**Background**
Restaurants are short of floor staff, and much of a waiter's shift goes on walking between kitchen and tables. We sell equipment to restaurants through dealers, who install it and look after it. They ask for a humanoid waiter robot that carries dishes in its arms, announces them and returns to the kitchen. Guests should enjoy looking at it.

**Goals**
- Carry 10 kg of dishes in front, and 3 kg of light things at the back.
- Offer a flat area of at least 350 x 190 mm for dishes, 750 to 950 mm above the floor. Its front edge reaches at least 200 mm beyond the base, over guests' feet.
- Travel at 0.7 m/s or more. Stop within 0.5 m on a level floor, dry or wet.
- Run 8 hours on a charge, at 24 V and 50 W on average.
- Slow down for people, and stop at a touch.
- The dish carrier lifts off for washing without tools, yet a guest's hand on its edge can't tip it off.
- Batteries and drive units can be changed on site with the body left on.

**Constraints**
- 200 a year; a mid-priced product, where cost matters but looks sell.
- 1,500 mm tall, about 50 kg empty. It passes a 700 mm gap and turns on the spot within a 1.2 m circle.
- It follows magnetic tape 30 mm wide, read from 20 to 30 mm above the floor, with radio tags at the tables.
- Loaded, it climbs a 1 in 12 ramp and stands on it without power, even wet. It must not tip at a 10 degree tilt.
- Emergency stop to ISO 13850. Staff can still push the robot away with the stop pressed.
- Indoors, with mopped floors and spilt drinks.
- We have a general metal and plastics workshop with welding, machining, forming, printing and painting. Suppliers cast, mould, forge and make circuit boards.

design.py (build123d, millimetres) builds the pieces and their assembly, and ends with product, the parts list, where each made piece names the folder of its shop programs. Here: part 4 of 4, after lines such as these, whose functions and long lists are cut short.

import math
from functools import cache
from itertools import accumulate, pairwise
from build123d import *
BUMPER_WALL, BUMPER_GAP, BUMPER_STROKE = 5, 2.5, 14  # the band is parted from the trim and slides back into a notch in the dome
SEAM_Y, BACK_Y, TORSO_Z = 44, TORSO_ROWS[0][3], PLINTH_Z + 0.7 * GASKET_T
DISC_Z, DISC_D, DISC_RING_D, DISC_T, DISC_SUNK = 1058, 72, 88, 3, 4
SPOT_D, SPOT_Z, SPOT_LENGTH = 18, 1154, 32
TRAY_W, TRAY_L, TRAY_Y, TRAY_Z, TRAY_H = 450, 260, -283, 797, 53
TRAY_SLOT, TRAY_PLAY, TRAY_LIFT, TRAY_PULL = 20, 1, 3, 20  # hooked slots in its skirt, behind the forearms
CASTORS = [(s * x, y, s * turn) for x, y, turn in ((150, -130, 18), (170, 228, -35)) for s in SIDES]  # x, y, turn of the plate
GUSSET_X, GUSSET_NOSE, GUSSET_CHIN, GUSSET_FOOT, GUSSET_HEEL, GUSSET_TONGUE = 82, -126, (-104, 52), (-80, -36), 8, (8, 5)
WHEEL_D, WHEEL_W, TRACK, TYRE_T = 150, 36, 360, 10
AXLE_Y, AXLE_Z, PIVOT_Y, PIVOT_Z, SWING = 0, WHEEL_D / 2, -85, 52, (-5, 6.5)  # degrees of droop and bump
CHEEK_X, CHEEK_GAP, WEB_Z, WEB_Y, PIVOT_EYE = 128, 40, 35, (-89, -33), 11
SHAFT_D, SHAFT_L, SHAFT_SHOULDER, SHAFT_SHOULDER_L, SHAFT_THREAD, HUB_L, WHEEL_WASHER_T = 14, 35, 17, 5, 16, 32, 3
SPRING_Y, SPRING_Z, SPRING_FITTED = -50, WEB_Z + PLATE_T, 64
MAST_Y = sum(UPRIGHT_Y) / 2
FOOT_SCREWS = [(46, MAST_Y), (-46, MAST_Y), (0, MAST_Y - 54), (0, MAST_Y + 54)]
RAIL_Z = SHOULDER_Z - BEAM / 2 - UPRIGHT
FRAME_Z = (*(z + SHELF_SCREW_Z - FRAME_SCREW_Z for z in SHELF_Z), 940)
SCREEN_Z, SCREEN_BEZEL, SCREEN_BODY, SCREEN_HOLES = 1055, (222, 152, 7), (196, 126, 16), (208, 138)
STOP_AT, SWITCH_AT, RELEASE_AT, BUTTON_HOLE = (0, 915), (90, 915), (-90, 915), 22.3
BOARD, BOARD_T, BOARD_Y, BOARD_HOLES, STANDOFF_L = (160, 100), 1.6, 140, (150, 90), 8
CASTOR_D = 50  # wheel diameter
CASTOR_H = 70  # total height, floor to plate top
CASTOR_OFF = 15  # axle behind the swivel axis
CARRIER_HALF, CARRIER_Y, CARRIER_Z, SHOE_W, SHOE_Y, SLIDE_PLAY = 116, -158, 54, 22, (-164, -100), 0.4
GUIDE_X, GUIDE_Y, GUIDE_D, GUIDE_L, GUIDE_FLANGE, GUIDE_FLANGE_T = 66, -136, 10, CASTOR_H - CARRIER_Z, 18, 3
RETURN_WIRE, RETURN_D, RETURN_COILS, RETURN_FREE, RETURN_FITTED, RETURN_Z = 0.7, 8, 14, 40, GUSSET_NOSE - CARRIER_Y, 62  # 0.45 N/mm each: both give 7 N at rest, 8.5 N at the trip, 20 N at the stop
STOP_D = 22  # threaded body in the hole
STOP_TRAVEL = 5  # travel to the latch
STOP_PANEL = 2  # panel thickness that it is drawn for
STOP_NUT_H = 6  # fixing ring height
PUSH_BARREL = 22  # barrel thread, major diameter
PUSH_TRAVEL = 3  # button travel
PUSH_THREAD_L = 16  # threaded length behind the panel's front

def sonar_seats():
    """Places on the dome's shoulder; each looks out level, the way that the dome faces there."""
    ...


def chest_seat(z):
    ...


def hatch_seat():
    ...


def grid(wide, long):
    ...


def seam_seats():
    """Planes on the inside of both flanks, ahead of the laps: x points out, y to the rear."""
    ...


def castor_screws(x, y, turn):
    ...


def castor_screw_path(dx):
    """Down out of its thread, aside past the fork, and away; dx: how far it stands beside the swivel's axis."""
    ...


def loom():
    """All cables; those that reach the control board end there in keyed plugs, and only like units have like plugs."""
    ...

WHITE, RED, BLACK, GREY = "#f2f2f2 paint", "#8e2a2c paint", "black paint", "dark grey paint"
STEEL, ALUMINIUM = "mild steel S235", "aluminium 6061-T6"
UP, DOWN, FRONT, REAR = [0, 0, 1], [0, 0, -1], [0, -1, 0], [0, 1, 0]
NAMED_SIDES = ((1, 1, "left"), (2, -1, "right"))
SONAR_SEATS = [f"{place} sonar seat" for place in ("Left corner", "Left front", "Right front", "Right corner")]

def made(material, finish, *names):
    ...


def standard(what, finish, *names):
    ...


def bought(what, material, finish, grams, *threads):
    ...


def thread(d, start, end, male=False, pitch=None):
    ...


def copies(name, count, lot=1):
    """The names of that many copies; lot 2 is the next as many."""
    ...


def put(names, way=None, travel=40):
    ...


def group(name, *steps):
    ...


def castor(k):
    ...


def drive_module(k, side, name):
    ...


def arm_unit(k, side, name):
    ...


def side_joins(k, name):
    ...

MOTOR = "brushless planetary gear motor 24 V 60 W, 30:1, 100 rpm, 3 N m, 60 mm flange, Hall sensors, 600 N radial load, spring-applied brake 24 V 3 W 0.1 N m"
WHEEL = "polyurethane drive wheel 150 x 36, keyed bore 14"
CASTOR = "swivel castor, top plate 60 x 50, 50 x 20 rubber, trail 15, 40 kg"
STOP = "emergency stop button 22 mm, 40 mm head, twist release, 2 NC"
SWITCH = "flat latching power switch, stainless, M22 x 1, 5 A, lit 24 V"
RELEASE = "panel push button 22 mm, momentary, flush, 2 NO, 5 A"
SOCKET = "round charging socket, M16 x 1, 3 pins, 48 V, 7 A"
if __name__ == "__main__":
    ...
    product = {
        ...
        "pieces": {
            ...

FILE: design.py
            **made("ABS", "white plastic", "Dome block", "Gutter", "Belly block", "Chest block", "Seam block", "Left flank lap", "Right flank lap", "Face block", "Upper arm rib", "Forearm rib"),
            **made("ABS", "black plastic", "Tray", "Sensor plate"),
            **made("PETG", "black plastic", "Bumper carrier"),
            **made("rubber", "black rubber", "Tray mat", "Bar seal", "Bump ring"),
            **made("foam", "black rubber", "Battery pad", "Clamp pad", "Deck pad"),
            **made("foam", "#f2f2f2 rubber", "Foot gasket", "Hatch gasket"),
            **made("acrylic", "black plastic", "Eye", "Smile"),
            **made("acrylic", "#e9b9b9 plastic", "Chest ring"),
            **made("acrylic", "#f4f4f4 plastic", "Chest disc"),
            **made(STEEL, BLACK, "Lower rack", "Upper rack"),
            **made(STEEL, GREY, "Chassis plate", "Castor bridge", "Bridge gusset", "Castor bracket", "Battery stop"),
            **made(STEEL, GREY, "Mast foot", "Upright", "Mast frame", "Mast rail", "Shoulder beam", "Neck sleeve", "Shoulder plate", "Arm flange", "Upper arm tube", "Left forearm tube", "Right forearm tube"),
            **made(STEEL, "zinc steel", "Middle deck", "Top deck", "Deck spacer", "Drive plate", "Left swing arm", "Right swing arm", "Pivot bracket", "Battery clip", "Battery clamp", "Head bracket"),
            **made("free-cutting steel 11SMnPb30", "zinc steel", "Pillar", "Spring post"),
            **made("steel C45", "blackened steel", "Pivot pin"),
            **made(ALUMINIUM, "aluminium", "Neck post", "Bumper guide"),
            **made("stainless steel 304", "stainless steel", "Carrier bar"),
            **made("spring steel", "blackened steel", "Spring", "Bumper spring"),
            **made("FR4", "green", "Control board", "Light board"),
            "Gearmotor": bought(MOTOR, "aluminium", "black paint", 1850),
            "Gearmotor shaft": bought(MOTOR, "steel", "steel", 65, thread(6, (0, 0, SHAFT_L), (0, 0, SHAFT_L - SHAFT_THREAD))),
            "Wheel centre": bought(WHEEL, "aluminium", "aluminium", 350),
            "Tyre": bought(WHEEL, "polyurethane", "dark grey rubber", 180),
            "Castor plate": bought(CASTOR, "zinc steel", "zinc steel", 76),
            "Castor fork": bought(CASTOR, "zinc steel", "zinc steel", 93),
            "Castor wheel": bought(CASTOR, "rubber", "grey rubber", 33),
            "Battery": bought("sealed lead-acid battery 12 V 20 Ah, 181 x 77 x 167", "ABS", "black plastic", 6000),
            "Terminal boot": bought("rubber boot for a 12 mm battery terminal", "rubber EPDM", "black rubber", 3),
            "Fuse holder": bought("covered blade fuse holder with a 32 V 20 A fuse, push-on tabs", "PA6", "black plastic", 18),
            "Circuit breaker": bought("self-resetting thermal circuit breaker 24 V 15 A, stud terminals", "bakelite", "black plastic", 30),
            "Motor driver": bought("brushless motor driver 24 V 8 A, Hall inputs, electric braking, 5 V logic, PWM speed input", "aluminium", "black paint", 190),
            "Track sensor": bought("magnetic track sensor, 8 points, 12 V, RS-232", "ABS", "black plastic", 90),
            "Tag reader": bought("RFID tag reader 125 kHz, 12 V, RS-232", "ABS", "black plastic", 100),
            "Ultrasonic sensor": bought("sealed ultrasonic range sensor 5 V, 0.25 to 4.5 m, 60 degree beam, 26 mm body", "ABS", "#e6e6e6 plastic", 20),
            "Bumper switch": bought("slotted optical switch 5 V, 5 mm slot, NPN output on with light, two ears for M3, with lead", "PC", "black plastic", 4),
            "Range sensor": bought(
                "infrared time-of-flight range sensor 5 V, 8 x 8 zones over 60 x 60 degrees, 0.02 to 3 m, one-wire serial bus with two ports, 12 mm barrel, dark red window", "PC", "#8e2a2c plastic", 5),
            "Return sensor": bought("diffuse infrared photoelectric sensor 5 V, NPN output, 18 mm barrel", "ABS", "black plastic", 18),
            "Touch screen": bought("8 inch serial touch screen 12 V 4 W, 3.3 V TTL port, panel mount", "ABS", "black plastic", 520, *(thread(4, (x, y, 0), (x, y, 6)) for x, y in grid(*SCREEN_HOLES))),
            "Loudspeaker": bought("voice loudspeaker for rear mounting, 66 x 66 x 36, 8 ohm, 3 W", "zinc steel", "black paint", 138),
            "Stop button body": bought(STOP, "PA6", "yellow plastic", 14, thread(STOP_D, (0, 0, -13), (0, 0, -0.5), True, 1.5)),
            "Stop button head": bought(STOP, "PA6", "red plastic", 14),
            "Stop button contacts": bought(STOP, "PA6", "grey plastic", 28),
            "Stop button nut": bought(STOP, "PA6", "grey plastic", 4, thread(STOP_D, (0, 0, -STOP_PANEL - STOP_NUT_H), (0, 0, -STOP_PANEL), pitch=1.5)),
            "Power switch": bought(SWITCH, "stainless steel", "stainless steel", 30, thread(22, (0, 0, -22), (0, 0, 0), True, 1)),
            "Power switch nut": bought(SWITCH, "brass", "nickel", 4, thread(22, (0, 0, 0), (0, 0, 3), pitch=1)),
            "Release button body": bought(RELEASE, "stainless steel", "stainless steel", 29, thread(PUSH_BARREL, (0, 0, -PUSH_THREAD_L), (0, 0, 0), True, 1)),
            "Release button": bought(RELEASE, "stainless steel", "stainless steel", 5),
            "Release button nut": bought(RELEASE, "brass", "nickel", 4, thread(PUSH_BARREL, (0, 0, 0), (0, 0, 3), pitch=1)),
            "Charge socket": bought(SOCKET, "zinc", "nickel", 12, thread(16, (0, 0, 0), (0, 0, 11.5), True, 1)),
            "Charge socket nut": bought(SOCKET, "brass", "nickel", 1.4, thread(16, (0, 0, 0), (0, 0, 2), pitch=1)),
            "Tray buffer": bought("rubber hose 15 x 22, 140 long", "rubber EPDM", "black rubber", 30),
            **{name: {**bought("slit nylon snap bush for a 20 mm hole, bore 17, 4 mm panel", "PA6", "black plastic", 1), "flexible": True} for name in ("Grommet", "Bridge grommet", "Loom grommet")},
            "Neck pin": {**bought("slotted spring pin ISO 8752 3 x 10, heavy duty, 6.32 kN", "spring steel", "blackened steel", 0.3), "flexible": True},
            "Pivot bush": bought("flanged sintered bush 8 x 12 x 8, flange 16 x 2", "sintered bronze", "bronze", 4.5),
            "Key": bought("parallel key DIN6885 A 5 x 5 x 20, steel C45", "steel C45", "steel", 3.7),
            "Standoff": bought("hexagon standoff M3 x 8, male-female, 5.5 across flats, brass", "brass", "brass", 1.8, thread(3, (0, 0, 0), (0, 0, -6), True), thread(3, (0, 0, STANDOFF_L), (0, 0, STANDOFF_L - 6))),
            "Wheel washer": bought("thick washer DIN7349 M6, 17 x 3, zinc steel", "zinc steel", "zinc steel", 4.6),
            **standard("DIN6799 7", "blackened steel", "Pin clip"),
            **standard("ISO2338 6x12", "steel", "Dowel"),
            **standard("INSERT M5x10", "brass", "Dome insert", "Shell insert"),
            **standard("INSERT M4x8", "brass", "Face insert", "Seam insert"),
            **standard("MAGNET 12x3", "nickel", "Cap magnet"),
            **standard("CLINCH M4", "zinc steel", "Hatch nut"),
            **standard("CLINCH M6", "zinc steel", "Mast nut"),
            **standard("ISO4032 M3", "zinc steel", "Speaker nut"),
            **standard("ISO10511 M4", "stainless steel", "Sensor nut"),
            **standard("ISO7089 M4", "zinc steel", "Hatch washer", "Back washer"),
            # The screws of the wheels, drive modules, castors, bumper and speaker go in with medium threadlocker, which no join lists
            **standard("ISO4762 M4x12", "zinc steel", "Motor screw"),
            **standard("ISO4762 M5x12", "zinc steel", "Shell screw", "Head screw"),
            **standard("ISO4762 M6x12", "zinc steel", "Arm screw"),
            **standard("ISO4762 M6x16", "zinc steel", "Mast screw", "Wheel screw"),
            **standard("ISO4762 M8x60", "zinc steel", "Deck screw"),
            **standard("ISO4762 M10x50", "zinc steel", "Neck screw"),
            **standard("ISO7380 M3x6", "zinc steel", "Board screw", "Fuse screw"),
            **standard("ISO7380 M3x8", "zinc steel", "Light screw", "Bumper switch screw"),
            **standard("ISO7380 M3x10", "zinc steel", "Speaker screw"),
            **standard("ISO7380 M4x8", "zinc steel", "Breaker screw", "Driver screw", "Screen screw", "Nape screw", "Hatch screw", "Back screw"),
            **standard("ISO7380 M4x10", "zinc steel", "Face screw", "Rack screw", "Seam screw"),
            **standard("ISO7380 M4x12", "zinc steel", "Sensor plate screw"),
            **standard("ISO7380 M4x16", "stainless steel", "Sensor screw"),
            **standard("ISO7380 M5x8", "zinc steel", "Clip screw", "Bracket screw"),
            **standard("ISO7380 M5x16", "zinc steel", "Dome screw"),
            **standard("ISO7380 M5x25", "stainless steel", "Guide screw"),
            **standard("ISO7380 M6x8", "zinc steel", "Castor screw"),
            **standard("ISO7380 M6x10", "zinc steel", "Module screw"),
            **standard("ISO7380 M6x25", "zinc steel", "Post screw"),
            **standard("ISO7380 M8x20", "zinc steel", "Pillar screw")},
        "bodies": {
            "frame": ["Chassis plate-1"],
            **{f"{name} swing arm": [f"{name.title()} swing arm-1", f"Gearmotor-{k}", *copies("Pivot bush", 2, k), *copies("Motor screw", 4, k)] for k, _, name in NAMED_SIDES},
            **{f"{name} wheel": [f"{piece}-{k}" for piece in ("Gearmotor shaft", "Key", "Wheel centre", "Tyre", "Wheel washer", "Wheel screw")] for k, _, name in NAMED_SIDES},
            **{f"castor {part} {k}": [f"Castor {part}-{k}"] for k in range(1, 5) for part in ("fork", "wheel")},
            "bumper": ["Bumper-1", "Bumper carrier-1"],
            "stop button": ["Stop button head-1"],
            "release button": ["Release button-1"]},
        "joins": [
            *(join for k, _, name in NAMED_SIDES for join in side_joins(k, name)),
            *([bracket, "Chassis plate-1", "weld"] for bracket in ("Battery stop-1", "Castor bridge-1", *copies("Bridge gusset", 2), *copies("Castor bracket", 2))),  # MIG fillets, as in the mast and the arms
            *([prop, "Castor bridge-1", "weld"] for prop in copies("Bridge gusset", 2)),
            *([upright, plate, "weld"] for upright in copies("Upright", 4) for plate in ("Mast foot-1", *copies("Mast frame", 3))),
            *([f"{piece}-1", "Dome-1", "glue"] for piece in ("Skirt trim", "Foot gasket", *SONAR_SEATS)),
            *([f"Ultrasonic sensor-{k}", f"{holder}-1", "glue"] for k, holder in enumerate(SONAR_SEATS, 1)),  # sensors, here and in the chest and the arms, are set in silicone and can be pushed out
            ["Bumper-1", "Bumper carrier-1", "glue"], ["Hatch gasket-1", "Hatch-1", "glue"], ["Deck pad-1", "Top deck-1", "glue"], ["Head lap-1", "Face shell-1", "glue"],
            *([f"{piece}-1", "Torso front-1", "glue"] for piece in ("Belly block", "Chest block", "Chest ring", "Return sensor", "Collar")),
            ["Neck sleeve-1", "Shoulder beam-1", "weld"], ["Chest disc-1", "Chest ring-1", "glue"], ["Smile-1", "Face shell-1", "glue"], ["Face block-1", "Face shell-1", "glue"],
            ["Neck pin-1", "Neck post-1", "press"], *([f"Loom grommet-{k}", f"Mast frame-{k}", "snap"] for k in (1, 2, 3)), ["Tray mat-1", "Tray-1", "rests"],
            *(["Tray-1", buffer, "rests"] for buffer in copies("Tray buffer", 4))],
        "joints": [
            # The suspension's range runs from droop to bump; it droops only where the floor dips below the castors
            *({"name": f"{name} suspension", "type": "hinge", "on": "frame", "moves": f"{name} swing arm", "at": [s * CHEEK_X, PIVOT_Y, PIVOT_Z], "axis": [1, 0, 0], "range": SWING} for _, s, name in NAMED_SIDES),
            *({"name": f"{name} wheel", "type": "hinge", "on": f"{name} swing arm", "moves": f"{name} wheel", "at": [s * TRACK / 2, AXLE_Y, AXLE_Z], "axis": [1, 0, 0]} for _, s, name in NAMED_SIDES),
            *({"name": f"castor swivel {k}", "type": "hinge", "on": "frame", "moves": f"castor fork {k}", "at": [x, y, CASTOR_H], "axis": UP} for k, (x, y, _) in enumerate(CASTORS, 1)),
            *({"name": f"castor wheel {k}", "type": "hinge", "on": f"castor fork {k}", "moves": f"castor wheel {k}", "at": [x, y + CASTOR_OFF, CASTOR_D / 2], "axis": [1, 0, 0]} for k, (x, y, _) in enumerate(CASTORS, 1)),
            {"name": "bumper", "type": "slide", "on": "frame", "moves": "bumper", "at": [GUIDE_X, GUIDE_Y, RETURN_Z], "axis": REAR, "range": [0, BUMPER_STROKE]},
            {"name": "brake release", "type": "slide", "on": "frame", "moves": "release button", "at": [RELEASE_AT[0], BACK_Y, RELEASE_AT[1]], "axis": FRONT, "range": [0, PUSH_TRAVEL]},
            {"name": "emergency stop", "type": "slide", "on": "frame", "moves": "stop button", "at": [STOP_AT[0], BACK_Y, STOP_AT[1]], "axis": FRONT, "range": [0, STOP_TRAVEL], "holds_by": ["Stop button head-1", "Stop button body-1"]}],
        "stops": [
            *({"joint": f"{name} suspension", "at": end, "between": [f"{name.title()} swing arm-1", ring]} for k, _, name in NAMED_SIDES for end, ring in zip(SWING, copies("Bump ring", 2, k))),
            *({"joint": "bumper", "at": end, "between": ["Bumper carrier-1", f"{stop}-{k}"]} for end, stop in ((0, "Bumper guide"), (BUMPER_STROKE, "Bridge gusset")) for k in (1, 2))],
        "springs": [
            *({"copy": f"Spring-{k}", "from": [f"{name} swing arm", [s * CHEEK_X, SPRING_Y, SPRING_Z]], "to": ["frame", [s * CHEEK_X, SPRING_Y, SPRING_Z + SPRING_FITTED]]} for k, s, name in NAMED_SIDES),
            *({"copy": f"Bumper spring-{k}", "from": ["frame", [s * GUSSET_X, GUSSET_NOSE, RETURN_Z]], "to": ["bumper", [s * GUSSET_X, CARRIER_Y, RETURN_Z]]} for k, s, _ in NAMED_SIDES)],
        # On a wet floor (friction 0.3) the tyres give 56 N: it stops in 0.37 m, and still stands on a ramp of 1 in 12, which pulls with 55 N.
        # Anything that a sensor finds within 0.6 m of the hands or the bumper slows it to 0.12 m/s, and within 0.1 m halts it; from that speed it stops in 9 mm, and the bumper has 12.5 mm left after its trip.
        # After backing or being pushed it creeps at 0.05 m/s for 100 mm, until the front castors trail again: turned round, their tyres end the bumper's stroke at 5 mm
        "drives": [{"joint": f"{name} wheel", "by": [f"Gearmotor-{k}", f"Gearmotor shaft-{k}"], "rated": 3, "peak": 6, "speed": 600, "brake": True} for k, _, name in NAMED_SIDES],
        "rolls": {"along": FRONT, "wheels": [*([f"{name} wheel", f"Tyre-{k}"] for k, _, name in NAMED_SIDES), *([f"castor wheel {k}", f"Castor wheel-{k}"] for k in range(1, 5))]},
        "tools": [{"on": "Tray-1", "at": [0, TRAY_Y, TRAY_Z + TRAY_H], "payload_kg": 10}],
        "carries": [{"on": ["Tray-1"], "newtons": 100}, {"on": ["Lower rack-1", "Upper rack-1"], "newtons": 30}],
        # Rails, all from two 12 V 20 Ah batteries in series, with a 20 A fuse in their link, through the 15 A breaker and the board's 15 A fuse:
        #   24 V drive, 12 A peak: relays K1 and K2 in series (16 A DC; a resistor across K2 precharges) -> "left power", "right power" -> the two 8 A drivers -> one cable each with the phases (3.3 A, 6 A peak) and the Hall leads of its motor
        #   24 V control, 1.3 A: "switch" -> converters, and through "stop" and the button's two contacts -> one relay coil each, and the brakes ("left brake", "right brake", 0.13 A each)
        #     The stop button, the switch or a lost supply cuts both drivers and lets the brakes on; the controller reads both contacts and the drive rail, and won't start past a welded relay
        #   24 V brake release, 0.25 A, by a 1 A fuse of its own ahead of the board's: "release" -> the release button's two contacts -> both brakes. While it is held the robot can be pushed,
        #     with the stop button in, the switch off or the controller dead; the controller ends travel at 22 V, which leaves the brakes enough
        #   12 V, 1 A, from converter U1: touch screen ("screen"), track sensor ("track"), tag reader ("tag"), chest light ("light")
        #   5 V, 1 A, from converter U2: controller, level shifters, amplifier -> loudspeaker ("speaker"), ultrasonic sensors ("sonar 1" to "sonar 4", fired in turn), return sensor ("return"),
        #     the two range sensors of each arm ("left hand", "right hand") and the bumper's switches ("left bumper", "right bumper")
        #   Speed, direction and Hall pulses pass at 5 V by "left signals" and "right signals"; at a touch on the bumper, or a break in a switch's lead, the controller drops relays and brakes
        #   The charger (29 V, 3 A) comes in by "charger", whose third pin bars travel. There are no fans.
        # Ties at each grommet take the loom's weight and any pull off the plugs; they aren't drawn
        "cables": loom(),
        "order": [
            put("Chassis plate-1"), put([*copies("Castor bracket", 2), *copies("Bridge gusset", 2), "Battery stop-1"], UP), put("Castor bridge-1", UP), *(put(castor(k), DOWN, 80) for k in range(1, 5)),
            *({"put": [copy], "path": castor_screw_path(x - place[0])} for k, place in enumerate(CASTORS, 1) for copy, (x, _) in zip(copies("Castor screw", 4, k), castor_screws(*place))),
            group("floor sensors", put("Sensor plate-1"), put(["Track sensor-1", "Tag reader-1"], UP), put(copies("Sensor screw", 4), UP), put(copies("Sensor nut", 4), DOWN)),
            put("@floor sensors", FRONT, 120), put(["Circuit breaker-1", "Bridge grommet-1", *copies("Battery clip", 2)], UP),
            put([*copies("Sensor plate screw", 3), *copies("Breaker screw", 2), *copies("Clip screw", 2), *copies("Battery pad", 4)], UP),
            put(copies("Bumper switch", 2), DOWN), put(copies("Bumper switch screw", 4), DOWN), put(copies("Bumper spring", 2), FRONT),
            group("bumper", put("Bumper carrier-1"), put("Bumper-1", FRONT)), put("@bumper", FRONT, 80), put(copies("Bumper guide", 2), DOWN), put(copies("Guide screw", 2), DOWN),
            put(copies("Pillar", 4), UP), put(copies("Pillar screw", 4), DOWN),
            group(
                "battery clamp", put("Battery clamp-1"), put(copies("Hatch nut", 2), -hatch_seat().z_dir, 15), put(copies("Clamp pad", 2), FRONT),
                put("Fuse holder-1", REAR), put(copies("Fuse screw", 2), REAR)),
            put("Battery-1", UP, 120), put("Battery-2", UP, 120), put(copies("Terminal boot", 4), UP, 20), put("@battery clamp", [0, 1, 1], 60), put(copies("Clip screw", 2, 2), UP),
            put("Middle deck-1", UP, 60), put([*copies("Motor driver", 2), *copies("Deck spacer", 4), *copies("Grommet", 2)], UP), put(copies("Driver screw", 4), UP),
            group("top deck", put("Top deck-1"), put([*copies("Mast nut", 4), "Deck pad-1"], DOWN, 15)),
            put("@top deck", UP), put([*copies("Deck screw", 4), *copies("Standoff", 4), *copies("Grommet", 2, 2)], UP, 70), put("Control board-1", UP), put(copies("Board screw", 4), UP),
            *(group(f"{name} dome block", put(f"Dome block-{k}"), put(copies("Dome insert", 3, k), DOWN, 15)) for k, _, name in NAMED_SIDES),
            group(
                "dome", put("Dome-1"), put("Skirt trim-1", UP, 260), put(copies("Gutter", 2), DOWN, 260), put("Foot gasket-1", UP),
                *(put(f"@{name} dome block", [-s, 0, 0]) for _, s, name in NAMED_SIDES),
                *(put(copy, plane.z_dir, 60) for k, plane in enumerate(sonar_seats()) for copy in (f"{SONAR_SEATS[k]}-1", f"Ultrasonic sensor-{k + 1}"))),
            put("@dome", UP, 260), put(copies("Dome screw", 6), DOWN),
            *(step for unit in NAMED_SIDES for step in drive_module(*unit)), *(put(f"@{name} drive", DOWN, 140) for _, _, name in NAMED_SIDES), put(copies("Module screw", 8), DOWN),
            group(
                "mast", put("Mast foot-1"), put(copies("Upright", 4), UP), *(put(f"Mast frame-{k}", UP, RAIL_Z - z + 40) for k, z in enumerate(FRAME_Z, 1)), put(copies("Mast rail", 2), UP), put("Shoulder beam-1", UP),
                put("Neck sleeve-1", UP), *(put(f"{piece}-{k}", [s, 0, 0]) for piece in ("Shoulder plate", "Dowel") for k, s, _ in NAMED_SIDES), put(copies("Loom grommet", 3), UP, 20)),
            put("@mast", UP, 80), *({"put": [f"Mast screw-{k}"], "path": [[0, 0, 70], [4 * x, 4 * (y - MAST_Y), 0]]} for k, (x, y) in enumerate(FOOT_SCREWS, 1)),
            *(group(f"{name} block", put(f"{name.title()} block-1"), put(copies("Shell insert", 2, k), REAR, 15)) for k, name in ((1, "belly"), (2, "chest"))),
            group("chest light", put("Chest ring-1"), put("Chest disc-1", chest_seat(DISC_Z).z_dir, 15), put("Light board-1", -chest_seat(DISC_Z).z_dir), put(copies("Light screw", 3), -chest_seat(DISC_Z).z_dir)),
            *(group(f"seam block {k}", put(f"Seam block-{k}"), put(f"Seam insert-{k}", REAR, 15)) for k in range(1, 7)),
            group(
                "front", put("Torso front-1"), put("@belly block", REAR, 160), put("@chest block", REAR, 200), put("@chest light", -chest_seat(DISC_Z).z_dir), put("Return sensor-1", chest_seat(SPOT_Z).z_dir),
                *(put(f"{name.title()} {piece}-1", way) for _, s, name in NAMED_SIDES for piece, way in (("strip", [s, -1, 0]), ("flank lap", [-s, 1, 0]), ("shoulder lap", REAR))),
                *(put(f"@seam block {k}", -plane.x_dir) for k, plane in enumerate(seam_seats(), 1))),
            put("@front", FRONT, 220), put(copies("Shell screw", 4), REAR), group("neck", put("Neck post-1"), put("Neck pin-1", DOWN, 15)), put("@neck", UP, 140), put("Neck screw-1", DOWN, 60),
            group(
                "back", put("Torso back-1"), put("Touch screen-1", REAR), put(copies("Screen screw", 4), FRONT), put(["Stop button body-1", "Stop button head-1"], REAR), put("Stop button nut-1", FRONT),
                put("Stop button contacts-1", FRONT), put("Power switch-1", REAR), put("Power switch nut-1", FRONT), put("Charge socket-1", FRONT), put("Charge socket nut-1", REAR),
                put(["Release button body-1", "Release button-1"], REAR), put("Release button nut-1", FRONT), put("Loudspeaker-1", FRONT), put(copies("Speaker screw", 4), REAR), put(copies("Speaker nut", 4), FRONT)),
            put("@back", REAR, 60), put(["Lower rack-1", "Upper rack-1", *copies("Back washer", 8)], REAR), put([*copies("Rack screw", 4), *copies("Back screw", 2), *copies("Seam screw", 6)], REAR),
            *(arm_unit(*unit) for unit in NAMED_SIDES), *(group(f"bar {k}", put(f"Carrier bar-{k}"), *(put(f"Tray buffer-{2 * k - n}", [s, 0, 0], 240) for n, s in ((1, 1), (0, -1)))) for k in (1, 2)),
            put("@left arm", [1, 0, 0], 60), put(copies("Arm screw", 4), [1, 0, 0], 70), *(put(f"@bar {k}", [-1, 0, 0], 60) for k in (1, 2)), put("@right arm", [-1, 0, 0], 60), put(copies("Arm screw", 4, 2), [-1, 0, 0], 70),
            *(step for k, s, name in NAMED_SIDES for step in (group(f"{name} cap", put(f"Shoulder cap-{k}"), put(f"Cap magnet-{k}", [-s, 0, 0], 15)), put(f"@{name} cap", [s, 0, 0]))),
            put("Collar-1", UP, 60), put("Head bracket-1", UP), put(copies("Head screw", 3), UP),
            group("face block", put("Face block-1"), put(copies("Face insert", 2), REAR, 15)),
            group("face", put("Face shell-1"), put("Head lap-1", REAR), put("@face block", REAR), put(copies("Eye", 2), FRONT), put("Smile-1", FRONT)),
            put("@face", FRONT), put(copies("Face screw", 2), REAR, 20), put("Rear head shell-1", REAR, 170), put(copies("Nape screw", 2), REAR),
            group("hatch", put("Hatch-1"), put("Hatch gasket-1", UP)), put("@hatch", REAR, 240), put(copies("Hatch washer", 2), hatch_seat().z_dir), put(copies("Hatch screw", 2), hatch_seat().z_dir),
            {"put": ["Tray-1"], "path": [[0, 0, TRAY_LIFT], [0, -TRAY_PULL, 0], [0, 0, 80]]}, put("Tray mat-1", UP)],
        "show": [
            {"move": {"roll": 700}, "seconds": 2},
            {"move": {"bumper": BUMPER_STROKE}, "seconds": 0.3},
            {"move": {"bumper": 0}, "seconds": 0.3},
            {"light": True, "seconds": 1},
            {"move": {"left suspension": 5, "right suspension": 5}, "seconds": 0.5},
            {"move": {"left suspension": 0, "right suspension": 0, **{f"castor swivel {k}": 180 for k in range(1, 5)}}, "seconds": 1},
            {"move": {"roll": 0}, "seconds": 2}],
        "spec": {"size": [None, None, 1500], "grams": 50000, "volts": 24, "watts": 50, "run_hours": 8}}
